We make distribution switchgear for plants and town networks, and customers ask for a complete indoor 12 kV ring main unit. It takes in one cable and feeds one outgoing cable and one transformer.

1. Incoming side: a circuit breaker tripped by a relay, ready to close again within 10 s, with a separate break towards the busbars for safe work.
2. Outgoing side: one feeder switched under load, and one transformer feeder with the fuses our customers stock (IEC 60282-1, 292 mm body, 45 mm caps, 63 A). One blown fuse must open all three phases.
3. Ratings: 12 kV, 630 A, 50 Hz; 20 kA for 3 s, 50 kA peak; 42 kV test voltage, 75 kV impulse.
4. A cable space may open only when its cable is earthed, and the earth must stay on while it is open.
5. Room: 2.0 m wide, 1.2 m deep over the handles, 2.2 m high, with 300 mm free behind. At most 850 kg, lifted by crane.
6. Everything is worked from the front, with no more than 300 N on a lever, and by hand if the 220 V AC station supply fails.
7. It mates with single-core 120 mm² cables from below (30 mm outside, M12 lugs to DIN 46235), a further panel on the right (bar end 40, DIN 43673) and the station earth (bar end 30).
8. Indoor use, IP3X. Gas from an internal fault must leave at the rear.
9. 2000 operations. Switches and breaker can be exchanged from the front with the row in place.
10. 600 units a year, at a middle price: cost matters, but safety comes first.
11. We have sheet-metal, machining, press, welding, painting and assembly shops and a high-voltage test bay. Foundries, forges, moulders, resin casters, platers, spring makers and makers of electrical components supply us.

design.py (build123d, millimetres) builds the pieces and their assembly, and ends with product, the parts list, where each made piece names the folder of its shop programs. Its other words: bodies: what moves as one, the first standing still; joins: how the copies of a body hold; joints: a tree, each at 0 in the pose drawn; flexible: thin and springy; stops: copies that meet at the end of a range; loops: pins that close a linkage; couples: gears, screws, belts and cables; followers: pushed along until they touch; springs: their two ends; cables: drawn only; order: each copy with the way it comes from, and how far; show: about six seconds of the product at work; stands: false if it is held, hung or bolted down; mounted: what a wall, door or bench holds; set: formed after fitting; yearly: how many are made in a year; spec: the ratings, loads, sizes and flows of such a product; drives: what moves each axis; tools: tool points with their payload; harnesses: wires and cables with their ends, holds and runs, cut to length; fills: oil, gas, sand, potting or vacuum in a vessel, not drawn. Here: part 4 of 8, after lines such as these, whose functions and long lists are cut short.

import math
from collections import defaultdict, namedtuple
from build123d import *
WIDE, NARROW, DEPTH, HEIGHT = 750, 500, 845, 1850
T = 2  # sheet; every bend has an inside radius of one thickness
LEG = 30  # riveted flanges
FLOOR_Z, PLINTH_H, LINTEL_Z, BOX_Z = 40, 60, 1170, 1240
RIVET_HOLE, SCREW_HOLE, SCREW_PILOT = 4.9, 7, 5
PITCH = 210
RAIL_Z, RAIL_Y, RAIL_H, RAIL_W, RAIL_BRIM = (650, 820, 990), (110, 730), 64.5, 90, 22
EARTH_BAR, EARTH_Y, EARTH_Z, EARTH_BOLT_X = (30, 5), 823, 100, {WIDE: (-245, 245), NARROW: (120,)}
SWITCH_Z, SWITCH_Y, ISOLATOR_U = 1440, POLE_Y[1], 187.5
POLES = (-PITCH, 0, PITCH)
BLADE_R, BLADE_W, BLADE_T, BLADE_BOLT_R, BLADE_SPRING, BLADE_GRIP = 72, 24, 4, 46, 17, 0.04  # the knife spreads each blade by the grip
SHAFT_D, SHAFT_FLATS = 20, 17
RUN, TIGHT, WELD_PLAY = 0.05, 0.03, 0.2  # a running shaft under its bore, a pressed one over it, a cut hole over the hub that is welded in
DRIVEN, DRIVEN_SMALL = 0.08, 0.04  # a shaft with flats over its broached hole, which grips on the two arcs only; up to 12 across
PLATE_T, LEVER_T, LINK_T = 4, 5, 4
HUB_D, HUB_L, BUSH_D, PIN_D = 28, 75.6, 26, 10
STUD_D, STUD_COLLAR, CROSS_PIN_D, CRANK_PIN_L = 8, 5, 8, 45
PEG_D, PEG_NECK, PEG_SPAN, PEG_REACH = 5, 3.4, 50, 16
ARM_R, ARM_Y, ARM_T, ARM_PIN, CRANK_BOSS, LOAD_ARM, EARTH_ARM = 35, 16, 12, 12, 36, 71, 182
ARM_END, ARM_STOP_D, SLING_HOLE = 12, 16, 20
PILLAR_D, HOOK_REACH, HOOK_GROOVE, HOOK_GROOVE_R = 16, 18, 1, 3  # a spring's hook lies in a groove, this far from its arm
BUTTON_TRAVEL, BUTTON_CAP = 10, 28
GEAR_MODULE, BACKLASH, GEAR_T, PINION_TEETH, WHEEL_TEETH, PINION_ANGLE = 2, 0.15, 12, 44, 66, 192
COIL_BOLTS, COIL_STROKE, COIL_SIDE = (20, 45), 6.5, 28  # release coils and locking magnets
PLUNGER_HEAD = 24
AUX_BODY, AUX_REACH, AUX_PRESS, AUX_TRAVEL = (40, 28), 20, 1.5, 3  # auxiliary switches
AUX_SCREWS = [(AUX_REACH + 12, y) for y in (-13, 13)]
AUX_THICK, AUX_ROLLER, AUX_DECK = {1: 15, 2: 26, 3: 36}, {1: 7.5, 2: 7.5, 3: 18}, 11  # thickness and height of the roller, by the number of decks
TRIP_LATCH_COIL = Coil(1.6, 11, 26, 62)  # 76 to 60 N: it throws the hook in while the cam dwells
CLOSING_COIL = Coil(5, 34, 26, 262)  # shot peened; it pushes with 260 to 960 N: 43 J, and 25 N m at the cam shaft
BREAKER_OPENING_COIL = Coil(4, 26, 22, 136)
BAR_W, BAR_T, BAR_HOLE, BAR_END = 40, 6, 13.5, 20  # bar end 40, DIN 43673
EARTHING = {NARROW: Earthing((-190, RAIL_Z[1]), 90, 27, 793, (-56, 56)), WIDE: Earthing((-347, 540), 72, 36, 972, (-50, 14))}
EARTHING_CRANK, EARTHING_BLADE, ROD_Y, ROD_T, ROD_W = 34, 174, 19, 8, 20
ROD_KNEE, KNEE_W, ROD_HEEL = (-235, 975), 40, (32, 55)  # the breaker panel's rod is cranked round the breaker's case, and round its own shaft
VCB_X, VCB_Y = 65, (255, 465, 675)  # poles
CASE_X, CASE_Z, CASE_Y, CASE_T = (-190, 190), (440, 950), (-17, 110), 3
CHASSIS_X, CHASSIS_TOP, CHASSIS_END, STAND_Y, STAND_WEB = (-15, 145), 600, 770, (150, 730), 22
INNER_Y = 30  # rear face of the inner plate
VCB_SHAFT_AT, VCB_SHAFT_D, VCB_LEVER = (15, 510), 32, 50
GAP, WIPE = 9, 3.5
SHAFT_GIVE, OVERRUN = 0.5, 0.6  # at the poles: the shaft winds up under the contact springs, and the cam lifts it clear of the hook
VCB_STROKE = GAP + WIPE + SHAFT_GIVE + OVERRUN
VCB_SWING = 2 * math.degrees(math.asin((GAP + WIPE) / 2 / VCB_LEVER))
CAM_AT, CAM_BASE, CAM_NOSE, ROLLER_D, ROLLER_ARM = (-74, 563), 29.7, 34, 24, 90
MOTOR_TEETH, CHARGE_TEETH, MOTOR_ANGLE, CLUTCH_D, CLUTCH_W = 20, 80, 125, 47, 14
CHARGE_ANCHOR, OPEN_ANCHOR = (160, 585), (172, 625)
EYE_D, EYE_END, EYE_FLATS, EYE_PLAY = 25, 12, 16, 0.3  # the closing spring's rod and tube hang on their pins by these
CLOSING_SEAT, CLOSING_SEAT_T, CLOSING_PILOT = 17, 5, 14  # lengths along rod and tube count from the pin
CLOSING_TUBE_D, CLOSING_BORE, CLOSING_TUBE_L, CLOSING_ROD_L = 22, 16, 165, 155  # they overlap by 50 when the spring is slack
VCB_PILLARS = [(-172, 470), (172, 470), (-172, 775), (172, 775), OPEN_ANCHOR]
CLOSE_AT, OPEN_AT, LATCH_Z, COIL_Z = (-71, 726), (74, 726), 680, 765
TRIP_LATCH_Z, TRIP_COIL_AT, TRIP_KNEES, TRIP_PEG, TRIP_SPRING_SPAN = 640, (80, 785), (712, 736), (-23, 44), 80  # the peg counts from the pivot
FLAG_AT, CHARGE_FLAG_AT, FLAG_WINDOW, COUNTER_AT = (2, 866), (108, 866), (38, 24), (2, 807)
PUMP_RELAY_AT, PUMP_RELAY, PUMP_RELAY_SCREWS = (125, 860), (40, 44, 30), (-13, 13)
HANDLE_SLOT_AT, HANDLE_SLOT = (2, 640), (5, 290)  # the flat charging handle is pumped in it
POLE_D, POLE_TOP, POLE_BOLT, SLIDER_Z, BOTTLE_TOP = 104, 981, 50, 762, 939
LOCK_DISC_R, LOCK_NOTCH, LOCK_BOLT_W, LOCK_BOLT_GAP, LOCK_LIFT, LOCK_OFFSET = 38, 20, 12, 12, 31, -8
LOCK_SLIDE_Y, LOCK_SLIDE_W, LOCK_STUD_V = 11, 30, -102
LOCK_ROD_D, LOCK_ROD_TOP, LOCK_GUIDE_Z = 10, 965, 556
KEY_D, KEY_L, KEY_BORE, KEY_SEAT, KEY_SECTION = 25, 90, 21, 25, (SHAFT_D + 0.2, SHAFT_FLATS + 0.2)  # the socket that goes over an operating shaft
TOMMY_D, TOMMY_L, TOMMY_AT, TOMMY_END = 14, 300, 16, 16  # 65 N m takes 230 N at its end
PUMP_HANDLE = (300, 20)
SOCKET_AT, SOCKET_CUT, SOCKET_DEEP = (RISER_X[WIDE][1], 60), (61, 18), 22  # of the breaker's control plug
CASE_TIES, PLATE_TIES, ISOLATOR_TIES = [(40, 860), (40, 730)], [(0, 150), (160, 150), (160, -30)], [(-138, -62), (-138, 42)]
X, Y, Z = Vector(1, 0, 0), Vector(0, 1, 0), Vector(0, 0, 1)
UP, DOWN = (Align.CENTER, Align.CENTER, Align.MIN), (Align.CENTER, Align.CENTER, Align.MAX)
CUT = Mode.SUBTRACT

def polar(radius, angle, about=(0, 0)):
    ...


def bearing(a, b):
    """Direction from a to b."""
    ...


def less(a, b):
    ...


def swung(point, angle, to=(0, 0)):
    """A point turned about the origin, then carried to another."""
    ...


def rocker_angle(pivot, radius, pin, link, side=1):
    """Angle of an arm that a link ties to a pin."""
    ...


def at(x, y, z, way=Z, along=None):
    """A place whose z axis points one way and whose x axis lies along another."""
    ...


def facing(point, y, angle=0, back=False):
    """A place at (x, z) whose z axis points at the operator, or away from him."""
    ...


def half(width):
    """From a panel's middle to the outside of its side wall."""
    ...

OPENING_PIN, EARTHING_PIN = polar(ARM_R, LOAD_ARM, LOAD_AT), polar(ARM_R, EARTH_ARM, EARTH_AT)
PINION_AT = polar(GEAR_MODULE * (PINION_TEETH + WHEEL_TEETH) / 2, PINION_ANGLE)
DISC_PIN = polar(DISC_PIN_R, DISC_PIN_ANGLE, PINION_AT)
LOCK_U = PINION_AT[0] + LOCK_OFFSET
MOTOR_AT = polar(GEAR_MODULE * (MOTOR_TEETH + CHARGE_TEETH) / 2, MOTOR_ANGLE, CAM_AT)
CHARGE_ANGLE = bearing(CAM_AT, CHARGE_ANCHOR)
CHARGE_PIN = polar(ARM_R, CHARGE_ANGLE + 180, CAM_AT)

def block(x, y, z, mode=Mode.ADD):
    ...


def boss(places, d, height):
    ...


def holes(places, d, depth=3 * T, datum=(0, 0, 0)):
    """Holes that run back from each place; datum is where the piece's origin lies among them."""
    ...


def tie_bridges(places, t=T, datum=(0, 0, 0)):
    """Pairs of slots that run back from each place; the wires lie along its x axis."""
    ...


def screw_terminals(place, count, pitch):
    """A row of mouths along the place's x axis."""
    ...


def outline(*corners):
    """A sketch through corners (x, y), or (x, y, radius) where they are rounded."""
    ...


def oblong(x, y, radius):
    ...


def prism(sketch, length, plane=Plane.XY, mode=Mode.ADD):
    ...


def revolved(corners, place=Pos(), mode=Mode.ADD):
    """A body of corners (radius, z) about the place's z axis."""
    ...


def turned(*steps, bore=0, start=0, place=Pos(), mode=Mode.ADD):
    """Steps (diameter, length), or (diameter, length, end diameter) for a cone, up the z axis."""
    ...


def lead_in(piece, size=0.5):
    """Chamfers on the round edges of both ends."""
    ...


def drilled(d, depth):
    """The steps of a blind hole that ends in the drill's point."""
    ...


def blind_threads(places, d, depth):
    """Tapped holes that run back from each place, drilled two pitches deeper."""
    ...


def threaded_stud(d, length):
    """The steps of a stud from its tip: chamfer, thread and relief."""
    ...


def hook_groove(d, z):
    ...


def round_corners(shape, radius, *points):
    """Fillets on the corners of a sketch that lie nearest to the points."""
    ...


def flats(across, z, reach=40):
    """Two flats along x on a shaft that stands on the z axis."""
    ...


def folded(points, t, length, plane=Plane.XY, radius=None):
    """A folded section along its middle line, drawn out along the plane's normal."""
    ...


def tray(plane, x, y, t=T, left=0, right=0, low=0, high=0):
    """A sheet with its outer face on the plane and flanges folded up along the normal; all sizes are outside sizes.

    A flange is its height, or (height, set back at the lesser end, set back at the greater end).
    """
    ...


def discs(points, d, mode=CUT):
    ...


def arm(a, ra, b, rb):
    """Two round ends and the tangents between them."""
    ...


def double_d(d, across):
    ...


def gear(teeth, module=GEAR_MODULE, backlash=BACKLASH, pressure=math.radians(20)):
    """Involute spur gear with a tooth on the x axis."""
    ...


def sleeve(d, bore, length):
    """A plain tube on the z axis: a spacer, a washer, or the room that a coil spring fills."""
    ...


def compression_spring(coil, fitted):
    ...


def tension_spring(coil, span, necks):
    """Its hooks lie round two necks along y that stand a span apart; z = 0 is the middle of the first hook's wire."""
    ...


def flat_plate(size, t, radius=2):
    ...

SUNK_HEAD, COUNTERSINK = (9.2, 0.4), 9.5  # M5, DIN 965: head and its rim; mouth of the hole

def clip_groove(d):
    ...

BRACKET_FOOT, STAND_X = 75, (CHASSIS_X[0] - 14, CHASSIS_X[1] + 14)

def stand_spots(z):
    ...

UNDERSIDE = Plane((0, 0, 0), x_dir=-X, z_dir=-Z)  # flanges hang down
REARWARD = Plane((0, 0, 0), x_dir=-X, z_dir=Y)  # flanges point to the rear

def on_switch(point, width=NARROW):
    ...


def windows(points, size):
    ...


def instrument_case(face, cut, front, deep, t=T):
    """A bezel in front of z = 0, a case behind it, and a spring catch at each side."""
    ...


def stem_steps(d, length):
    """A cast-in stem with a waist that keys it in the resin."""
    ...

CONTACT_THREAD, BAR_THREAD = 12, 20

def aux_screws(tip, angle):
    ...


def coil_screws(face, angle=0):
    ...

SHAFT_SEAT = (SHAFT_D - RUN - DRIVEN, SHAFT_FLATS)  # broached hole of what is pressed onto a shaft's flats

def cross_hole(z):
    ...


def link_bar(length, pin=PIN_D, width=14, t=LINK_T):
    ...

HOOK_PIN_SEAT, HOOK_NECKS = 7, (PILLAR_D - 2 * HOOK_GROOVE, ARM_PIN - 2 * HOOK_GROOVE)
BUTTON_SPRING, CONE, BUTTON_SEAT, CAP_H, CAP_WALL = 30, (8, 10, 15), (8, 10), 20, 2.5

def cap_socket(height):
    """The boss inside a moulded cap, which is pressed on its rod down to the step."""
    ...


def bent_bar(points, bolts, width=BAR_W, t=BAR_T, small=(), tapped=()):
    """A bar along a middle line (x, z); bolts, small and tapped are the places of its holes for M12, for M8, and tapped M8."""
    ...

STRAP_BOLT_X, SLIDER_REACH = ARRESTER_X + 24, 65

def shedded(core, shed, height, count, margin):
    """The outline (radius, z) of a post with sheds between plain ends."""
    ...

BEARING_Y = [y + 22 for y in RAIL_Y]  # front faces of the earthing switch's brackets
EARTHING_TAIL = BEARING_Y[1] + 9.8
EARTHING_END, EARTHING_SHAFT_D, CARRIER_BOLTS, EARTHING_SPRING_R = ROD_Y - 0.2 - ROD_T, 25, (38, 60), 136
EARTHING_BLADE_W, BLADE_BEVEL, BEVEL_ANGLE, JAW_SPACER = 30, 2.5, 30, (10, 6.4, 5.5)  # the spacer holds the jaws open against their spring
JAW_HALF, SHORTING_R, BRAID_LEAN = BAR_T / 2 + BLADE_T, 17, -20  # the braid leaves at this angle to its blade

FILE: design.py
def rod_ends(width):
    """The earthing rod's upper and lower pins in the panel, with the switch open."""
    top, (axis, _, _, rod, _) = on_switch(DISC_PIN if width == WIDE else EARTHING_PIN, width), EARTHING[width]
    return top, polar(EARTHING_CRANK, rocker_angle(axis, EARTHING_CRANK, top, rod, -1), axis)


def make_earthing_bracket(width):
    """The origin is on the wall, at the height of the shaft."""
    reach, (low, high) = EARTHING[width].axis[0] + half(width) - T, EARTHING[width].rivets
    with BuildPart() as bracket:
        folded([(T / 2, -13), (T / 2, 22 + T / 2), (reach + 24, 22 + T / 2)], T, high - low + RAIL_BRIM, Plane.XY.offset(low - RAIL_BRIM / 2))
        holes([facing((reach, 0), 22)], BUSH_D)
        holes([at(T, 0, z, X) for z in (low, high)], RIVET_HOLE)
    return bracket.part


def make_earthing_shaft():
    front, rear = BEARING_Y[0] + T + 2.2, BEARING_Y[1] - 2.2
    with BuildPart() as shaft:
        turned((SHAFT_D - RUN, front - EARTHING_END), (EARTHING_SHAFT_D, rear - front), (SHAFT_D - RUN, EARTHING_TAIL - rear))
        lead_in(shaft)
        flats(SHAFT_FLATS, (0, ROD_T))
    return shaft.part


def make_earthing_crank():
    with BuildPart() as crank:
        with BuildSketch():
            arm((0, 0), CRANK_BOSS / 2, (EARTHING_CRANK, 0), ARM_END)
            add(double_d(*SHAFT_SEAT), mode=CUT)
            discs([(EARTHING_CRANK, 0)], ARM_PIN)
        extrude(amount=ROD_T)
    return crank.part


def make_rod_pin():
    """z = 0 is under its head; it passes the rod and the earthing crank."""
    with BuildPart() as pin:
        turned((18, 3), (ARM_PIN - RUN, 2 * ROD_T + 0.4), clip_groove(9), (ARM_PIN - RUN, 2.5), start=-3)
        lead_in(pin)
    return pin.part


def make_earthing_rod():
    return link_bar(EARTHING[NARROW].rod, ARM_PIN, ROD_W, ROD_T)


def make_cranked_rod():
    """It lies as seen from the front, with the origin on its upper pin."""
    top, low = rod_ends(WIDE)
    knee, heel, foot = [less(point, top) for point in (ROD_KNEE, polar(*ROD_HEEL, low), low)]
    with BuildPart() as rod:
        with BuildSketch():
            for end in ((0, 0), heel):
                arm(knee, KNEE_W / 2, end, ARM_END)
            arm(heel, ARM_END, foot, ARM_END)
            discs([(0, 0), foot], ARM_PIN)
        extrude(amount=ROD_T)
    return rod.part


def make_blade_carrier():
    with BuildPart() as carrier:
        with BuildSketch():
            arm((0, 0), 20, (CARRIER_BOLTS[1], 0), 14)
            discs([(0, 0)], EARTHING_SHAFT_D + WELD_PLAY)
            discs([(r, 0) for r in CARRIER_BOLTS], 8.5)
        extrude(amount=BAR_T)
    return carrier.part


def make_earthing_blade(tapped=False):
    """The bolt of the shorting links passes both blades of a pair; the other screws pass one and are tapped into the other. The inner leading edges are bevelled."""
    side = EARTHING_BLADE_W / 2
    edge = -side if tapped else side
    with BuildPart() as blade:
        with BuildSketch():
            add(outline((24, -side, 2), (EARTHING_BLADE, -side, 6), (EARTHING_BLADE, side, 6), (24, side, 2)))
            discs([(CARRIER_BOLTS[0], 0)], 8.5)
            discs([(CARRIER_BOLTS[1], 0)], 8 if tapped else 8.5)
            discs([(EARTHING_SPRING_R, 0)], 6 if tapped else 6.6)
        extrude(amount=BLADE_T)
        prism(outline((edge, 0), (edge, BLADE_BEVEL), (edge - math.copysign(BLADE_BEVEL / math.tan(math.radians(BEVEL_ANGLE)), edge), 0)), EARTHING_BLADE, Plane.YZ, CUT)
    return blade.part


def make_shorting_link():
    """It carries the fault current in copper from one pair of blades to the next; x runs out along the blades from the shaft"""
    (width, t), bolt = EARTH_BAR, CARRIER_BOLTS[0]
    foot, toe = PITCH / 2 - JAW_HALF - t / 2, bolt + 12
    return bent_bar([(toe, -foot), (SHORTING_R, -foot), (SHORTING_R, foot), (toe, foot)], [], width, t, [Pos(bolt, 0, z) for z in (-foot, foot)])


# ---- Vacuum breaker; the case, its plates and the fascia have their origin on the main shaft

VCB_HUB_D, VCB_BUSH_D, BULKHEAD_Y, FLAG_SEAT_D = 40, 38, (360, 750), 25
ROCKER_Y, HOLD_ARM_Y, CAM_Y, CHARGE_GEAR_Y, CRANK_Y, FLAG_Y = 70, 91.5, 60, 45, 25.5, 24  # rear faces
ROCKER_T, CAM_HUB_D, CAM_COLLAR_D, CAM_HUB_FLATS, AXLE_SPIGOT = 8, 30, 36, 26, 14
CLUTCH_Y = INNER_Y + 2.2 + CLUTCH_W
CASE_BACK = CASE_Y[1] - CASE_T
ROLLER_AT, OPEN_PIN = polar(ROLLER_ARM, 180 - VCB_SWING / 2), polar(ROLLER_ARM, 80)  # from the main shaft
HOLD_ARM = 80
DAMPER_ARM, HOLD_PIN = polar(115, -VCB_SWING / 2), polar(HOLD_ARM, -VCB_SWING / 2)
DAMPER_AT = Pos(VCB_SHAFT_AT[0] + DAMPER_ARM[0], ROCKER_Y - ROCKER_T / 2, CASE_Z[0] + CASE_T)
DAMPER_H, DAMPER_STROKE = 34, 8
CHARGED, CAM_RISE, CAM_DROP, STOP_ARM = 191, (200, 315), 340, 40  # turn of the cam shaft from the slack spring
CLOSE_PIVOT, OPEN_PIVOT = (CAM_AT[0] + STOP_ARM + 3, LATCH_Z), (VCB_SHAFT_AT[0] + 79, TRIP_LATCH_Z)
HOOK_GRIP = ROLLER_D / 2 + 4
HOOK_LEAN = math.degrees(math.asin(HOOK_GRIP / (TRIP_LATCH_Z - VCB_SHAFT_AT[1] - HOLD_PIN[1])))
CLOSE_PEG, OPEN_PEG = (CLOSE_PIVOT[0], LATCH_Z - 30), swung(TRIP_PEG, 0, OPEN_PIVOT)
LATCHES = [  # name, pivot, button, spring peg, spring anchor, face of the coil's plunger
    ("closing", CLOSE_PIVOT, CLOSE_AT, CLOSE_PEG, polar(PEG_SPAN, 180, CLOSE_PEG), (CLOSE_AT[0] - 4, COIL_Z)),
    ("trip", OPEN_PIVOT, OPEN_AT, OPEN_PEG, polar(TRIP_SPRING_SPAN, 0, OPEN_PEG), TRIP_COIL_AT),
]
FLUSH_STUD_AT, FLUSH_SCREWS = VCB_PILLARS[2], coil_screws(LATCHES[0][-1])  # they face bare bars across 125 mm of air
LATCH_TIP = COIL_Z + 19  # the closing latch's tail reaches past the coil, to the locking magnet
CLOSE_LOCK = ((CLOSE_AT[0] - 12.5 - PLUNGER_HEAD / 2, LATCH_TIP + 1), 90)
CUT_OFF = ((CAM_AT[0] + STOP_ARM + 5 - AUX_PRESS, CAM_AT[1]), 0)  # the stop arm presses it when the spring is charged
BREAKER_AUX = ((VCB_SHAFT_AT[0] + 48, VCB_SHAFT_AT[1] + 24.2 - AUX_PRESS), 90)  # the holding arm presses it when the breaker is closed
HAND_CLUTCH, HAND_BOSS_R, HAND_ARM_Y, HAND_ARM_L, HAND_ARM_W, HAND_ARM_REST, HAND_ARM_SWING = (37, 20), 29, 96.8, 130, 14, 36, 20
CAM_COLLAR_Y = HAND_ARM_Y - HAND_CLUTCH[1] - 0.2
HAND_STOPS = [swung((r, side * (HAND_ARM_W + PEG_D) / 2), HAND_ARM_REST + HAND_ARM_SWING * (side > 0), CAM_AT) for r, side in ((110, -1), (124, 1))]
LOCK_ROD_X, LOCK_ROD_Y, LOCK_ROD_FOOT = DAMPER_AT.position.X, DAMPER_AT.position.Y, VCB_SHAFT_AT[1] + DAMPER_ARM[1] + 9.55
MOTOR_BOLTS, GEARBOX, MOTOR_L = [(-27, -27), (-27, 27), (27, 27)], (70, 42), 85
FASCIA_SCREWS = [at(x + side * T, CASE_Y[0] + 16, z, X * side) for x, side in zip(CASE_X, (-1, 1)) for z in (CASE_Z[0] + 80, CASE_Z[1] - 80)]
POLE_BOLTS = [(x, y) for x in (-POLE_BOLT, POLE_BOLT) for y in (-POLE_BOLT, POLE_BOLT)]
BOTTLE_D, BOTTLE_L, STEM_OUT, MOVING_STEM_D, SLIDER_T = 68, 165, 35, 22, 24
NOSE_D, CUP_T, CONTACT_SPRING, STUD_L, PULL_NUT_L = 16, 5, 60, 20, 13
SLIDER_BORE, BAND_D, BAND_H = 22.6, 23.6, 18
FORK_Z = VCB_SHAFT_AT[1] - (GAP + WIPE) / 2
FORK_HALF = NOSE_D / 2 + 0.05
ROD_Z = (FORK_Z + FORK_HALF + CUP_T + CONTACT_SPRING + 5, BOTTLE_TOP - BOTTLE_L - STEM_OUT - GAP)
TAIL_INSERT, STUD_INSERT = stem_steps(18, 24), stem_steps(18, 44)


def on_shaft(*points):
    return [less(point, VCB_SHAFT_AT) for point in points]


TARGET_AT = (FLAG_AT[0], 12, CASE_Z[1] - CASE_T)
TARGET_SCREWS = [Pos(TARGET_AT) * Pos(x, 0, CASE_T) for x in (-15, 15)]

def pump_relay_screws():
    return [(PUMP_RELAY_AT[0], PUMP_RELAY_AT[1] + z) for z in PUMP_RELAY_SCREWS]


def case_span():
    (left, low), (right, high) = on_shaft(*zip(CASE_X, CASE_Z))
    return (left, right), (low, high)


def make_breaker_stand():
    reach, high = (STAND_X[1] - STAND_X[0]) / 2, CASE_Z[0] - FLOOR_Z
    with BuildPart() as stand:
        tray(REARWARD.offset(-STAND_WEB), (-reach - STAND_WEB, reach + STAND_WEB), (0, high), T, 40, 40, 40, 40)
        holes([Pos(x, 0, T) for x in (-reach, reach)], RIVET_HOLE)
        holes([Pos(x, 0, high) for x in (-reach, reach)], 9)
    return stand.part


def make_breaker_runway():
    """It ties the two stands together, and the breaker slides in on it"""
    across, along = (STAND_X[1] - STAND_X[0]) / 2 + 16, (STAND_Y[1] - STAND_Y[0]) / 2 - STAND_WEB
    with BuildPart() as runway:
        tray(UNDERSIDE, (-across, across), (-along, along), T, *[LEG] * 4)
    return runway.part


def make_breaker_chassis():
    """The origin is on its top under the middle pole"""
    leg, foot, reach = (CHASSIS_X[1] - CHASSIS_X[0] - CASE_T) / 2, CASE_Z[0] - CHASSIS_TOP + CASE_T / 2, STAND_X[1] - VCB_X + 16
    with BuildPart() as chassis:
        folded([(-reach, foot), (-leg, foot), (-leg, -CASE_T / 2), (leg, -CASE_T / 2), (leg, foot), (reach, foot)], CASE_T, CHASSIS_END - CASE_Y[1], Plane.XZ.offset(VCB_Y[1] - CHASSIS_END))
        holes([Pos(0, y) for y in POLES], 64)
        holes([at(leg + CASE_T, BULKHEAD_Y[1] - VCB_Y[1] - 25, -45, X)], SLING_HOLE, 2 * (leg + CASE_T))
        holes([Pos(x, y + pole) for pole in POLES for x, y in POLE_BOLTS], 9)
        holes(stand_spots(CASE_Z[0] + CASE_T), 9, datum=(VCB_X, VCB_Y[1], CHASSIS_TOP))
    return chassis.part


def make_bulkhead():
    (left, low), (right, high) = on_shaft((CHASSIS_X[0] + CASE_T, CASE_Z[0] + 15), (CHASSIS_X[1] - CASE_T, CHASSIS_TOP - CASE_T))
    with BuildPart() as plate:
        with BuildSketch():
            add(oblong((left, right), (low, high), 6))
            discs([(0, 0)], VCB_BUSH_D)
        extrude(amount=PLATE_T)
    return plate.part


def make_breaker_case():
    datum = (VCB_SHAFT_AT[0], CASE_Y[1], VCB_SHAFT_AT[1])
    with BuildPart() as case:
        tray(Plane.XZ, *case_span(), CASE_T, *[CASE_Y[1] - CASE_Y[0]] * 4)
        with BuildSketch(Plane.XZ):
            discs([(0, 0)], VCB_SHAFT_D + 2, Mode.ADD)
            discs(on_shaft(CAM_AT), BUSH_D, Mode.ADD)
            for point in VCB_PILLARS:
                discs(on_shaft(point), 8 if point == FLUSH_STUD_AT else 8.5, Mode.ADD)
            for _, pivot, button, _, anchor, coil in LATCHES:
                discs(on_shaft(pivot), AXLE_SPIGOT + 0.2, Mode.ADD)
                discs(on_shaft(button), 8.3, Mode.ADD)
                discs(on_shaft(anchor), PEG_D, Mode.ADD)
                discs(on_shaft(*coil_screws(coil)), 5.5, Mode.ADD)
            discs(on_shaft(*aux_screws(*CUT_OFF), *aux_screws(*BREAKER_AUX), *coil_screws(*CLOSE_LOCK), *pump_relay_screws()), 5.5, Mode.ADD)
            discs(on_shaft(*HAND_STOPS), PEG_D, Mode.ADD)
        extrude(amount=CASE_T, mode=CUT)
        for point in on_shaft(*FLUSH_SCREWS):
            turned((COUNTERSINK, COUNTERSINK / 2, 0), place=facing(point, 0), mode=CUT)
        holes([DAMPER_AT], 9, datum=datum)
        holes([Pos(LOCK_ROD_X, LOCK_ROD_Y, CASE_Z[1])], LOCK_ROD_D + 0.5, datum=datum)
        holes(FASCIA_SCREWS, 5, datum=datum)
        holes(TARGET_SCREWS, SCREW_HOLE, datum=datum)
        holes([at(x, CASE_Y[1] - 35, CASE_Z[1] - 35, X * side) for x, side in zip(CASE_X, (-1, 1))], SLING_HOLE, datum=datum)
        tie_bridges([facing(point, CASE_BACK, 90) for point in CASE_TIES], CASE_T, datum)
        with Locations(Vector(*SOCKET_AT, CASE_Z[1]) - datum):
            Box(*SOCKET_CUT, CASE_T, align=DOWN, mode=CUT)
    return case.part


def make_inner_plate():
    (left, right), (low, _) = case_span()
    with BuildPart() as plate:
        with BuildSketch():
            add(oblong((left + 5, right - 5), (low + 12, VCB_PILLARS[2][1] + 16 - VCB_SHAFT_AT[1]), 8))
            discs([(0, 0)], VCB_BUSH_D)
            discs(on_shaft(CAM_AT), BUSH_D)
            discs(on_shaft(MOTOR_AT), 16)
            discs(on_shaft(*[swung(bolt, 0, MOTOR_AT) for bolt in MOTOR_BOLTS]), 6.6)
            discs(on_shaft(*VCB_PILLARS, CHARGE_ANCHOR), 8.5)
            discs(on_shaft(CLOSE_AT, OPEN_AT), 8.3)
            discs(on_shaft(CLOSE_PIVOT, OPEN_PIVOT), PIN_D + 0.2)
            with Locations(*on_shaft(HANDLE_SLOT_AT)):
                RectangleRounded(6, 30, 1, mode=CUT)  # fulcrum of the charging handle
        extrude(amount=PLATE_T)
    return plate.part


COUNTER_FACE, COUNTER_CUT, PUSH_D = (32, 22), (26, 18), 34


def make_fascia():
    (left, right), (low, high) = case_span()
    with BuildPart() as fascia:
        tray(UNDERSIDE, (-right - T, T - left), (low, high), T, LEG, LEG)
        with BuildSketch():
            discs(on_shaft(CLOSE_AT, OPEN_AT), PUSH_D + 2, Mode.ADD)
            windows(on_shaft(FLAG_AT, CHARGE_FLAG_AT), FLAG_WINDOW)
            windows(on_shaft(COUNTER_AT), COUNTER_CUT)
            windows(on_shaft(HANDLE_SLOT_AT), HANDLE_SLOT)
        extrude(amount=-T, mode=CUT)
        holes([facing(VCB_SHAFT_AT, FASCIA_Y).inverse() * place for place in FASCIA_SCREWS], 5.5)
    return fascia.part


def make_fascia_strip():
    with BuildPart() as strip:
        with BuildSketch():
            RectangleRounded(CASE_X[1] - CASE_X[0] - 10, 42, 1)
            Rectangle(COUNTER_FACE[0] + 1, COUNTER_FACE[1] + 1, mode=CUT)
        extrude(amount=1)
    return strip.part


def side_terminals(cut, side):
    """They keep the wires out of the way of the position flag."""
    return at(side * (cut[0] / 2 - 0.2), 0, -26, X * side)


def make_counter():
    with BuildPart() as counter:
        instrument_case(COUNTER_FACE, COUNTER_CUT, 3, 30)
        block((-10, 10), (-4, 4), (1, 3), CUT)
        screw_terminals(side_terminals(COUNTER_CUT, 1), 2, 6)
    return counter.part


def make_charge_indicator():
    with BuildPart() as flag:
        instrument_case((FLAG_WINDOW[0] + 3, FLAG_WINDOW[1] + 3), FLAG_WINDOW, 2, 30)
        screw_terminals(side_terminals(FLAG_WINDOW, -1), 2, 6)
    return flag.part


def make_flag_pane():
    return flat_plate((FLAG_WINDOW[0] + 12, FLAG_WINDOW[1] + 12), 1)


def make_position_flag():
    """A light arm on the main shaft, folded forward to its window."""
    u, v = less(FLAG_AT, VCB_SHAFT_AT)
    rise = FLAG_Y - T - CASE_Y[0]
    with BuildPart() as flag:
        folded([(-20, T / 2), (v - 24, T / 2), (v - 24, rise), (v + 18, rise)], T, 100, Plane.YZ.offset(-50))
        prism(outline((-19, -20, 8), (19, -20, 8), (19, 18, 8), (7, 30, 8), (7, v - 42, 3), (u + 24, v - 36, 3), (u + 24, v + 20), (u - 24, v + 20), (u - 24, v - 36, 3), (-7, v - 48, 3), (-7, 30, 8), (-19, 18, 8)),
              rise + T, mode=Mode.INTERSECT)
        prism(double_d(FLAG_SEAT_D + 0.1, 20.1), T, mode=CUT)
    return flag.part


def make_closed_target():
    """It hangs behind the position flag, which uncovers it when the breaker is closed; the origin is under the case's top, between its screws"""
    wide, drop = FLAG_WINDOW[0] + 16, CASE_Z[1] - FLAG_AT[1] + FLAG_WINDOW[1] / 2 + 3
    with BuildPart() as target:
        folded([(10, -T / 2), (-20, -T / 2), (-20, -drop)], T, wide, Plane.YZ.offset(-wide / 2))
        holes(raised(TARGET_SCREWS, -CASE_T), SCREW_PILOT, datum=TARGET_AT)
    return target.part


def make_breaker_shaft():
    """z runs rearward from its front end"""
    start = FLAG_Y - T
    with BuildPart() as shaft:
        turned((FLAG_SEAT_D - RUN, T - 0.2), (VCB_SHAFT_D - 1, 0.5, VCB_SHAFT_D - RUN), (VCB_SHAFT_D - RUN, BULKHEAD_Y[1] + 5.5 - FLAG_Y), start=0.2)
        lead_in(shaft)
        flats(20, (0, T))
        holes([at(0, VCB_SHAFT_D, y - start, Y) for y in (ROCKER_PIN_Y, *VCB_Y)], PIN_D, 2 * VCB_SHAFT_D)
        blind_threads([at(0, 0, 0.2, -Z)], 8, 16)
    return shaft.part


def breaker_hub(z):
    with BuildPart() as hub:
        turned((VCB_HUB_D, z[1] - z[0]), bore=VCB_SHAFT_D, start=z[0])
        lead_in(hub)
        holes([at(0, VCB_HUB_D, 0, Y)], PIN_D, 2 * VCB_HUB_D)
    return hub.part


ROCKER_PIN_Y, CAM_PIN_Y, FASCIA_Y = 48, 70, CASE_Y[0] - 2 * T


def make_rocker_hub():
    return breaker_hub((ROCKER_PIN_Y - CASE_BACK + 0.3, ROCKER_PIN_Y - INNER_Y - 2.2))


def make_pole_lever_hub():
    return breaker_hub((-24, 24))


def make_pole_lever():
    with BuildPart() as lever:
        with BuildSketch() as shape:
            arm((0, 0), 26, (25, 0), 6)
            arm((20, 0), 5.5, (VCB_LEVER, 0), 5.5)
            discs([(VCB_LEVER, 0)], NOSE_D, Mode.ADD)
            round_corners(shape, 4, *[(x, y) for x in (28, VCB_LEVER - 6) for y in (-5.5, 5.5)])
            discs([(0, 0)], VCB_HUB_D + WELD_PLAY)
        extrude(amount=ROCKER_T)
    return lever.part


def make_rocker():
    """Its arms carry the cam roller, the opening spring and the heel that lands on the damper."""
    with BuildPart() as rocker:
        with BuildSketch():
            for end, radius in ((ROLLER_AT, 11), (OPEN_PIN, 12), (DAMPER_ARM, 9)):
                arm((0, 0), 26, end, radius)
            discs([(0, 0)], VCB_HUB_D + WELD_PLAY)
            discs([ROLLER_AT], PIN_D)
            discs([OPEN_PIN], ARM_PIN)
        extrude(amount=ROCKER_T)
    return rocker.part


def make_holding_arm():
    with BuildPart() as lever:
        with BuildSketch():
            arm((0, 0), 26, HOLD_PIN, 13)
            discs([(0, 0)], VCB_HUB_D + WELD_PLAY)
            discs([HOLD_PIN], PIN_D)
        extrude(amount=ROCKER_T)
    return lever.part


def make_cam_roller():
    with BuildPart() as roller:
        turned((PIN_D + 0.04, ROCKER_T), (16, 2), (ROLLER_D, GEAR_T))
    return roller.part


def make_cam_shaft():
    """z = 0 is its cross pin."""
    front = CAM_PIN_Y - CRANK_Y + ROCKER_T
    with BuildPart() as shaft:
        turned((SHAFT_D - RUN, front - CAM_PIN_Y + CASE_Y[1] + 1), start=CAM_PIN_Y - CASE_Y[1] - 1)
        lead_in(shaft)
        flats(SHAFT_FLATS, (front - ROCKER_T, front))
        cross_hole(0)
        holes([at(0, SHAFT_D, front - ROCKER_T / 2, Y)], 4, 2 * SHAFT_D)
    return shaft.part


def make_cam_hub():
    """The hand clutch runs behind its collar and the cam is welded in front of it; the stop arm sits on the flats."""
    rear = CAM_PIN_Y - CASE_BACK + 2.2
    with BuildPart() as hub:
        turned((CAM_HUB_D, CAM_PIN_Y - CAM_COLLAR_Y - rear), (CAM_COLLAR_D, CAM_COLLAR_Y - CAM_Y), (CAM_HUB_D, CAM_Y - CLUTCH_Y), bore=SHAFT_D, start=rear)
        lead_in(hub)
        flats(CAM_HUB_FLATS, (rear, CAM_PIN_Y - CASE_BACK + STUD_COLLAR + LEVER_T))
        cross_hole(0)
    return hub.part


def make_closing_cam():
    """A flank and a nose, each one arc, rise from the base circle to the dwell; the roller lies straight under it."""
    lift, (start, end, drop) = VCB_STROKE * ROLLER_ARM / VCB_LEVER, [270 - angle for angle in (*CAM_RISE, CAM_DROP)]
    top = CAM_BASE + lift
    throw = top - CAM_NOSE
    back = lift * (throw - lift / 2) / (throw * (1 - math.cos(math.radians(start - end))) - lift)  # to the flank's centre
    blend = polar(CAM_NOSE, bearing(polar(-back, start), polar(throw, end)), polar(throw, end))
    with BuildPart() as cam:
        with BuildSketch() as shape:
            with BuildLine():
                RadiusArc(polar(CAM_BASE, start), blend, CAM_BASE + back)
                RadiusArc(blend, polar(top, end), CAM_NOSE)
                RadiusArc(polar(top, end), polar(top, drop), top)
                Line(polar(top, drop), polar(CAM_BASE, drop))
                ThreePointArc(polar(CAM_BASE, drop), polar(CAM_BASE, 180), polar(CAM_BASE, start))
            make_face()
            round_corners(shape, 7, polar(CAM_BASE, drop))
            round_corners(shape, 2, polar(top, drop))
            discs([(0, 0)], CAM_HUB_D + WELD_PLAY)
        extrude(amount=GEAR_T)
    return cam.part


def make_stop_arm():
    with BuildPart() as finger:
        with BuildSketch() as shape:
            arm((0, 0), 22, (26, 0), 6)
            arm((20, 0), 5, (STOP_ARM, 0), 5)
            round_corners(shape, 4, (29.5, 5), (29.5, -5))
            add(double_d(CAM_HUB_D - DRIVEN, CAM_HUB_FLATS), rotation=CHARGED + CHARGE_ANGLE, mode=CUT)
        extrude(amount=LEVER_T)
    return finger.part


def make_closing_crank():
    """The flats take the torque, and a spring pin keeps it on the cam shaft."""
    with BuildPart() as crank:
        with BuildSketch():
            arm((0, 0), CRANK_BOSS / 2, (ARM_R, 0), ARM_END)
            add(double_d(*SHAFT_SEAT), mode=CUT)
            discs([(ARM_R, 0)], ARM_PIN)
        extrude(amount=ROCKER_T)
        holes([at(0, SHAFT_D, ROCKER_T / 2, Y)], 4, 2 * SHAFT_D)
    return crank.part


def make_charging_arm():
    """The tip of the charging handle lifts it, and its clutch turns the cam shaft on: ten strokes charge the spring."""
    with BuildPart() as lever:
        with BuildSketch() as shape:
            Circle(HAND_BOSS_R)
            arm((0, 0), HAND_ARM_W / 2, (HAND_ARM_L, 0), HAND_ARM_W / 2)
            round_corners(shape, 20, (HAND_BOSS_R, HAND_ARM_W / 2), (HAND_BOSS_R, -HAND_ARM_W / 2))
            discs([(0, 0)], HAND_CLUTCH[0])
        extrude(amount=HAND_CLUTCH[1])
    return lever.part


def make_interlock_rod():
    """Its ball end stands on the heel of the rocker."""
    length, r = LOCK_ROD_TOP - LOCK_ROD_FOOT, LOCK_ROD_D / 2
    with BuildPart() as rod:
        revolved([(0, 0), (r, 0, r - 0.1), (r, length - 0.5), (r - 0.5, length), (0, length)])
        blind_threads([Pos(0, 0, length)], 6, 10)
    return rod.part


def make_rod_guide():
    """It is welded to the right wall of the case; the origin is on the rod."""
    wall = CASE_X[1] - CASE_T - LOCK_ROD_X
    with BuildPart() as guide:
        with BuildSketch():
            add(outline((-12, -12, 6), (wall, -12), (wall, 12), (-12, 12, 6)))
            discs([(0, 0)], LOCK_ROD_D + 0.5)
        extrude(amount=PLATE_T)
    return guide.part


def make_interlock_bolt():
    """The origin is on top of the interlock rod; the short prong only guides."""
    right, y, w = ISOLATOR_U + LOCK_U + LOCK_BOLT_W / 2 - LOCK_ROD_X, LOCK_SLIDE_Y + LINK_T / 2 - LOCK_ROD_Y, LOCK_SLIDE_W
    top, stud = SWITCH_Z + PINION_AT[1] - LOCK_DISC_R - LOCK_BOLT_GAP - LOCK_ROD_TOP, SWITCH_Z + LOCK_STUD_V - LOCK_ROD_TOP
    inner, outer, crotch = right - LOCK_BOLT_W, right - LOCK_BOLT_W - PIN_D - 0.3, stud - LOCK_LIFT - 7
    with BuildPart() as bolt:
        folded([(12, LINK_T / 2), (y, LINK_T / 2), (y, top)], LINK_T, 100, Plane.YZ.offset(right - w))
        prism(outline((-w / 2, 0), (w / 2, 0), (w / 2, 90, 20), (right, 190, 20), (right, top, 3), (inner, top, 3), (inner, crotch, 4), (outer, crotch, 4), (outer, stud + 8, 3),
                      (right - w, stud + 8, 3), (right - w, 180, 20), (-w / 2, 80, 20)), 100, Plane.XZ.offset(-20), Mode.INTERSECT)
        holes([Pos(0, 0, LINK_T)], 6.6)
    return bolt.part


def make_aux_switch(decks):
    """The origin is at the tip of the free roller, on the face that is screwed down; each deck has four screw terminals at the far end."""
    (wide, long), thick, roller = AUX_BODY, AUX_THICK[decks], AUX_ROLLER[decks]
    with BuildPart() as switch:
        prism(oblong((AUX_REACH, AUX_REACH + long), (-wide / 2, wide / 2), 2), thick)
        for start, side in ((0, 3.05), (6, 5.05)):
            block((AUX_REACH + start, AUX_REACH + 8 + AUX_TRAVEL), (-side, side), (roller - 2.05, roller + 2.05), CUT)
        with Locations(at(AUX_REACH + long, 0, thick / 2, X)):
            with GridLocations(9, AUX_DECK, 4, decks):
                Box(4, 4, 16, mode=CUT)
        holes([at(x, y, 0, -Z) for x, y in AUX_SCREWS], 5, 9)
    return switch.part


def make_aux_plunger():
    with BuildPart() as plunger:
        boss([Pos(4.5, 0, -2)], 9, 4)
        block((4.5, AUX_REACH + 6), (-3, 3), (-2, 2))
        block((AUX_REACH + 6, AUX_REACH + 8), (-5, 5), (-2, 2))
    return plunger.part


def make_pump_relay():
    long, wide, thick = PUMP_RELAY
    with BuildPart() as relay:
        prism(oblong((-long / 2, long / 2), (-wide / 2, wide / 2), 2), thick)
        screw_terminals(at(-long / 2, 0, thick / 2, -X), 4, 7.5)
        holes([at(0, y, 0, -Z) for y in PUMP_RELAY_SCREWS], 5, 9)
    return relay.part


def make_charging_gear():
    with BuildPart() as wheel:
        with BuildSketch():
            add(gear(CHARGE_TEETH))
            discs([(0, 0)], CLUTCH_D)
            discs([polar(50, angle) for angle in range(0, 360, 60)], 28)
        extrude(amount=GEAR_T - 2)
    return wheel.part


def make_motor_pinion():
    with BuildPart() as pinion:
        with BuildSketch():
            add(gear(MOTOR_TEETH))
            add(double_d(12 - DRIVEN_SMALL, 10), mode=CUT)
        extrude(amount=GEAR_T)
    return pinion.part


def make_motor_case():
    """It lies on z = 0; the motor stands up along y from the worm gearbox."""
    side, deep = GEARBOX
    with BuildPart() as motor:
        prism(oblong((-side / 2, side / 2), (-side / 2, side / 2), 8), deep)
        turned((deep - 1, MOTOR_L - 5), (30, 5), start=side / 2, place=at(0, 0, deep / 2, Y))
        screw_terminals(at(0, side / 2 + MOTOR_L, deep / 2, Y), 3, 8)
        holes([at(0, 0, 0, -Z)], 12.1, 20)
        holes([at(x, y, 0, -Z) for x, y in MOTOR_BOLTS], 6, 12)
    return motor.part


def make_motor_shaft():
    end = INNER_Y - PLATE_T - CHARGE_GEAR_Y
    with BuildPart() as shaft:
        turned((12, 20 - end), start=end)
        flats(10, (end, end + GEAR_T))
    return shaft.part


PROP_FOOT = CAM_AT[1] + 5 - LATCH_Z
HOOK_THROAT = (VCB_SHAFT_AT[0] + HOLD_PIN[0] + ROLLER_D / 2 - OPEN_PIVOT[0], VCB_SHAFT_AT[1] - HOLD_PIN[1] + SHAFT_GIVE * HOLD_ARM / VCB_LEVER - ROLLER_D / 2 - TRIP_LATCH_Z)
OPEN_SPRING_Y, CLOSE_SPRING_Y = ROCKER_Y - ROCKER_T - HOOK_REACH, CRANK_Y - ROCKER_T - HOOK_REACH


def make_latch_axle():
    """It spans from the back of the case, which is z = 0, to the inner plate."""
    seat = STUD_COLLAR + LEVER_T + 0.2 + clip_groove(9)[1]
    with BuildPart() as axle:
        turned((AXLE_SPIGOT, CASE_T), (18, STUD_COLLAR), (ARM_PIN - RUN, LEVER_T + 0.2), clip_groove(9), (ARM_PIN - RUN, CASE_BACK - INNER_Y - seat - 0.2), (PIN_D, PLATE_T), start=-CASE_T)
        lead_in(axle)
    return axle.part


def latch_tail(pivot, button, coil, knees, lean=0):
    """The arm that the button's cone and the coil push to the left; it bends at the heights of its knees."""
    points = [swung(less(point, pivot), lean) for point in (*[(button[0] - 8, z) for z in knees], (coil[0] - 4, coil[1]))]
    arm((0, 0), 13, points[0], 4)
    for start, end in zip(points, points[1:]):
        arm(start, 4, end, 4)


def make_closing_latch():
    """A prop over the stop arm: it holds the charged spring past dead centre, where it starts the cam against friction."""
    _, pivot, button, peg, _, coil = LATCHES[0]
    with BuildPart() as latch:
        with BuildSketch():
            latch_tail(pivot, button, coil, [LATCH_Z + 18])
            windows([(button[0] - 8 - pivot[0], (COIL_Z + LATCH_TIP) / 2 - LATCH_Z)], (8, LATCH_TIP - COIL_Z))
            Polygon((-9, 0), (-5, PROP_FOOT), (5, PROP_FOOT), (9, 0), align=None)
            discs([(0, 0)], ARM_PIN)
            discs([less(peg, pivot)], PEG_D)
        extrude(amount=LEVER_T)
    return latch.part


def make_trip_latch():
    """A hook that leans on the holding roller while the breaker is open, and drops in under it when it has closed. Its face is an arc about the pivot, so the load does not turn it."""
    _, pivot, button, peg, _, coil = LATCHES[1]
    x, z = HOOK_THROAT
    throat, tip = [(u, -math.sqrt(z**2 - u**2)) for u in (x + 1, x - HOOK_GRIP)]
    hook = [swung(corner, HOOK_LEAN) for corner in (tip, (tip[0], z - 20), (x + 23, z - 20), (x + 23, z + 40), (11, 0), (-11, 0), (x + 1, z + 40), throat)]
    with BuildPart() as latch:
        with BuildSketch() as shape:
            with BuildLine():
                Polyline(*hook)
                ThreePointArc(hook[-1], swung((0, z), HOOK_LEAN), hook[0])
            make_face()
            for corner, radius in ((-1, 6), (1, 3), (2, 18)):
                round_corners(shape, radius, hook[corner])
            latch_tail(pivot, button, coil, TRIP_KNEES, HOOK_LEAN)
            discs([(0, 0)], ARM_PIN)
            discs([less(peg, pivot)], PEG_D)
        extrude(amount=LEVER_T)
    return latch.part


def make_trip_latch_spring():
    return tension_spring(TRIP_LATCH_COIL, TRIP_SPRING_SPAN, (PEG_NECK, PEG_NECK))


def make_release_rod():
    """z = 0 is the inside of the case's back."""
    cone = BUTTON_TRAVEL - 0.2
    with BuildPart() as rod:
        turned((8, CASE_T + cone), CONE, (15, CASE_BACK - INNER_Y - cone - CONE[1]), (8, PLATE_T + BUTTON_SPRING), BUTTON_SEAT, start=-CASE_T)
        lead_in(rod)
    return rod.part


def make_push_cap():
    r, floor = PUSH_D / 2, CAP_H - 1 - CAP_WALL
    with BuildPart() as cap:
        revolved([(0, floor), (r - CAP_WALL - 0.3, floor, 1), (r - CAP_WALL, 0), (r, 0), (r - 0.35, CAP_H, 2), (11, CAP_H), (10, CAP_H - 1), (0, CAP_H - 1)])
        cap_socket(floor)
    return cap.part


MAGNET_TERMINALS = at(-COIL_SIDE / 2, 0, 50, -X)


def make_coil_case(tabs=True):
    """z runs from the plunger's face into the coil; the side at -y is screwed down. Two tabs stand toward +x, or screw terminals open toward -x."""
    with BuildPart() as coil:
        block((-COIL_SIDE / 2, COIL_SIDE / 2), (-COIL_SIDE / 2, COIL_SIDE / 2), (8, 55))
        if tabs:
            for z in COIL_BOLTS:
                block((COIL_SIDE / 2, COIL_SIDE / 2 + 8), (-0.4, 0.4), (z - 2.4, z + 2.4))
        else:
            screw_terminals(MAGNET_TERMINALS, 2, 10)
        holes([Pos(0, 0, 55)], 10.1, 47)
        holes([at(0, -COIL_SIDE / 2, z, -Y) for z in COIL_BOLTS], 5, 8)
    return coil.part


def make_coil_plunger():
    with BuildPart() as plunger:
        turned((PLUNGER_HEAD, 3), (14, 5), (10, 47 + COIL_STROKE), (14, 3))
    return plunger.part


def make_damper_body():
    with BuildPart() as body:
        turned((32, DAMPER_H))
        holes([at(0, 0, 0, -Z)], 8, 14)
        holes([Pos(0, 0, DAMPER_H)], 10.1, 18)
    return body.part


def make_damper_plunger():
    with BuildPart() as plunger:
        turned((10, 17), (16, VCB_SHAFT_AT[1] + DAMPER_ARM[1] - 9.2 - CASE_Z[0] - CASE_T - DAMPER_H), start=DAMPER_H - 17)
    return plunger.part


def make_breaker_pillar(anchor=False):
    """The anchor pillar holds the opening spring."""
    length = CASE_BACK - INNER_Y
    with BuildPart() as post:
        turned((PILLAR_D, length))
        lead_in(post)
        blind_threads([at(0, 0, 0, -Z), Pos(0, 0, length)], 8, 15)
        if anchor:
            hook_groove(PILLAR_D, CASE_BACK - OPEN_SPRING_Y)
    return post.part


EYE_ROOM = EYE_FLATS + 2 * EYE_PLAY
EYE_JOURNAL = (ARM_PIN - RUN, EYE_ROOM), clip_groove(9), (ARM_PIN - RUN, 2.5)


def make_spring_post():
    """The closing spring's tube swings on it; z = 0 is the face of the inner plate."""
    foot, shoulder = 8, INNER_Y - PLATE_T - CLOSE_SPRING_Y - EYE_ROOM / 2
    with BuildPart() as post:
        turned((25, foot), (18, shoulder - foot), *EYE_JOURNAL)
        lead_in(post)
        blind_threads([at(0, 0, 0, -Z)], 8, 15)
    return post.part


def make_closing_pin():
    """It is plug welded in the closing crank, whose face is z = 0, and turns in the eye of the spring's rod."""
    with BuildPart() as pin:
        turned((ARM_PIN - RUN, HOOK_PIN_SEAT), (PILLAR_D, HOOK_REACH - EYE_ROOM / 2), *EYE_JOURNAL, start=-HOOK_PIN_SEAT)
        lead_in(pin)
    return pin.part


def closing_guide(*steps, depth=0):
    """An eye round z = 0, the spring's seat, and the steps that stand in the coil; eye and bore run in molybdenum grease."""
    neck, end = CLOSING_SEAT - CLOSING_SEAT_T, CLOSING_SEAT + sum(length for _, length in steps)
    with BuildPart() as guide:
        turned((EYE_D, EYE_END + neck), (CLOSING_COIL.outer, CLOSING_SEAT_T), *steps, start=-EYE_END)
        if depth:
            turned(*drilled(CLOSING_BORE, depth), place=at(0, 0, end, -Z), mode=CUT)
        lead_in(guide)
        flats(EYE_FLATS, (-EYE_END, neck))
        holes([at(0, EYE_D, 0, Y)], ARM_PIN + RUN, 2 * EYE_D)
    return guide.part


def make_closing_rod():
    """Its pilot centres the coil, which passes close before the crank."""
    pilot = CLOSING_COIL.outer - 2 * CLOSING_COIL.wire - 0.5
    return closing_guide((pilot, CLOSING_PILOT), (CLOSING_BORE - 0.2, CLOSING_ROD_L - CLOSING_SEAT - CLOSING_PILOT))


def make_closing_tube():
    """The charged spring leaves 4 mm under the rod's end."""
    entered = CLOSING_TUBE_L + CLOSING_ROD_L + ARM_R - math.dist(CAM_AT, CHARGE_ANCHOR)
    return closing_guide((CLOSING_TUBE_D, CLOSING_TUBE_L - CLOSING_SEAT), depth=round(entered) + 4)


def make_closing_spring():
    return compression_spring(CLOSING_COIL, math.dist(CHARGE_PIN, CHARGE_ANCHOR) - 2 * CLOSING_SEAT)


def make_breaker_opening_spring():
    return tension_spring(BREAKER_OPENING_COIL, math.dist(swung(OPEN_PIN, 0, VCB_SHAFT_AT), OPEN_ANCHOR), HOOK_NECKS)


BOTTLE = ((0.6 * BOTTLE_D, 8), (BOTTLE_D, BOTTLE_L - 8))
POLE_HEAD = stem_steps(50, POLE_TOP - BOTTLE_TOP)


def make_interrupter_bottle():
    with BuildPart() as bottle:
        turned(*BOTTLE)
        holes([at(0, 0, 0, -Z)], 10, 25)
        holes([Pos(0, 0, BOTTLE_L)], MOVING_STEM_D + 0.2, 40)
    return bottle.part


def make_interrupter_stem():
    with BuildPart() as stem:
        turned((MOVING_STEM_D, 40 + STEM_OUT), start=BOTTLE_L - 40)
        holes([Pos(0, 0, BOTTLE_L + STEM_OUT)], 10, 25)
    return stem.part


def make_pole_head():
    with BuildPart() as head:
        turned(*threaded_stud(10, STUD_L), *POLE_HEAD, start=-STUD_L)
        blind_threads([Pos(0, 0, POLE_TOP - BOTTLE_TOP)], 12, BAR_THREAD)
    return head.part


def slider_outline():
    return outline((-SLIDER_REACH, -BAR_W / 2), (22, -BAR_W / 2, 15), (22, BAR_W / 2, 15), (-SLIDER_REACH, BAR_W / 2))


def make_sliding_terminal():
    """A contact band in the groove of its bore takes the current off the moving stem."""
    with BuildPart() as terminal:
        prism(slider_outline(), SLIDER_T, Plane.XY.offset(-SLIDER_T / 2))
        holes([Pos(0, 0, SLIDER_T / 2)], SLIDER_BORE, SLIDER_T)
        holes([Pos(0, 0, BAND_H / 2)], BAND_D, BAND_H)
        blind_threads([at(-SLIDER_REACH, 0, 0, -X)], 12, BAR_THREAD)
    return terminal.part


def make_contact_band():
    """A rolled strip that springs out into its groove."""
    with BuildPart() as band:
        turned((BAND_D, BAND_H), bore=MOVING_STEM_D)
        block((0, BAND_D), (-2, 2), (0, BAND_H), CUT)
    return band.part


def make_pole_housing():
    """Resin cast round the interrupter and its two terminals; the origin is on the chassis."""
    r, top, slider, bottle = POLE_D / 2, POLE_TOP - CHASSIS_TOP - 2, SLIDER_Z - CHASSIS_TOP, BOTTLE_TOP - CHASSIS_TOP
    sheds = [corner for z in range(34, 124, 15) for corner in ((r - 2, z - 4), (r + 8, z - 2), (r + 8, z + 1), (r - 2, z + 4))]
    with BuildPart() as pole:
        prism(oblong((-POLE_BOLT - 13, POLE_BOLT + 13), (-POLE_BOLT - 13, POLE_BOLT + 13), 12), 16)
        revolved([(0, 0), (r - 2, 0), *sheds, (r - 2, bottle, 20), (36, top, 5), (0, top)])
        turned((62, SLIDER_REACH - 32, 58), start=30, place=at(0, 0, slider, -X))
        turned((80, slider - SLIDER_T / 2, 74), mode=CUT)
        prism(slider_outline(), SLIDER_T, Plane.XY.offset(slider - SLIDER_T / 2), CUT)
        turned(*BOTTLE, place=at(0, 0, bottle, -Z), mode=CUT)
        turned(*POLE_HEAD, start=bottle, mode=CUT)
        holes([Pos(x, y, 16) for x, y in POLE_BOLTS], 9, 16)
    return pole.part

def make_insulating_rod():
    length = ROD_Z[1] - ROD_Z[0]
    with BuildPart() as rod:
        revolved(shedded(34, 56, length, 6, 20))
        turned(*TAIL_INSERT, mode=CUT)
        turned(*STUD_INSERT, place=at(0, 0, length, -Z), mode=CUT)
    return rod.part


TAIL_L, TAIL_THREAD = CONTACT_SPRING + 2 * FORK_HALF + CUP_T + 27, 31


def make_rod_tail():
    with BuildPart() as tail:
        turned((10, 1, 12), (12, TAIL_L - 1), (34, 5), *TAIL_INSERT, start=-TAIL_L - 5)
    return tail.part


def make_rod_stud():
    with BuildPart() as stud:
        turned(*threaded_stud(10, STUD_L), *STUD_INSERT, start=-STUD_L)
    return stud.part


def make_spring_cup():
    """The levers push on its flange; its neck rests on the pull nut and keeps the contact spring loaded."""
    with BuildPart() as cup:
        turned((20, 2 * FORK_HALF), (36, CUP_T), bore=12.1, start=-FORK_HALF)
        lead_in(cup)
    return cup.part


def make_pull_nut():
    with BuildPart() as nut:
        turned((36, CUP_T), (22, PULL_NUT_L - CUP_T))
        lead_in(nut)
        holes([Pos(0, 0, PULL_NUT_L)], 12, PULL_NUT_L)
        flats(19, (CUP_T, PULL_NUT_L))
    return nut.part


def make_contact_spring():
    return sleeve(32, 18, CONTACT_SPRING)


# ---- Hand levers

def socket_blank():
    with BuildPart(mode=Mode.PRIVATE) as blank:
        turned((KEY_D, KEY_L), bore=SHAFT_FLATS)
        turned(*drilled(KEY_BORE, KEY_L - KEY_SEAT), mode=CUT)
        lead_in(blank)
    return blank.part


def make_lever_socket():
    """z runs toward its mouth."""
    with BuildPart() as socket:
        add(socket_blank())
        prism(double_d(*KEY_SECTION), KEY_L, mode=CUT)
        holes([at(KEY_D, 0, TOMMY_AT, X)], TOMMY_D + WELD_PLAY, 2 * KEY_D)
    return socket.part


def make_lever_bar():
    with BuildPart() as bar:
        turned((TOMMY_D, TOMMY_L))
        lead_in(bar, 1.5)
    return bar.part


def make_charging_handle():
    """It goes through the slots of the fascia and the inner plate, and under the charging arm."""
    with BuildPart() as handle:
        with BuildSketch():
            SlotOverall(*PUMP_HANDLE)
            discs([(PUMP_HANDLE[0] / 2 - PUMP_HANDLE[1] / 2, 0)], 8)
        extrude(amount=PLATE_T)
    return handle.part


# ---- Fitting: each copy's place, body, joins and step, in the order of assembly

PLACES, BODIES = defaultdict(list), defaultdict(list, frame=[])
JOINS, JOINTS, STOPS, LOOPS, COUPLES, FOLLOWERS, SPRINGS, DRIVES, FILLS = ([] for _ in range(9))
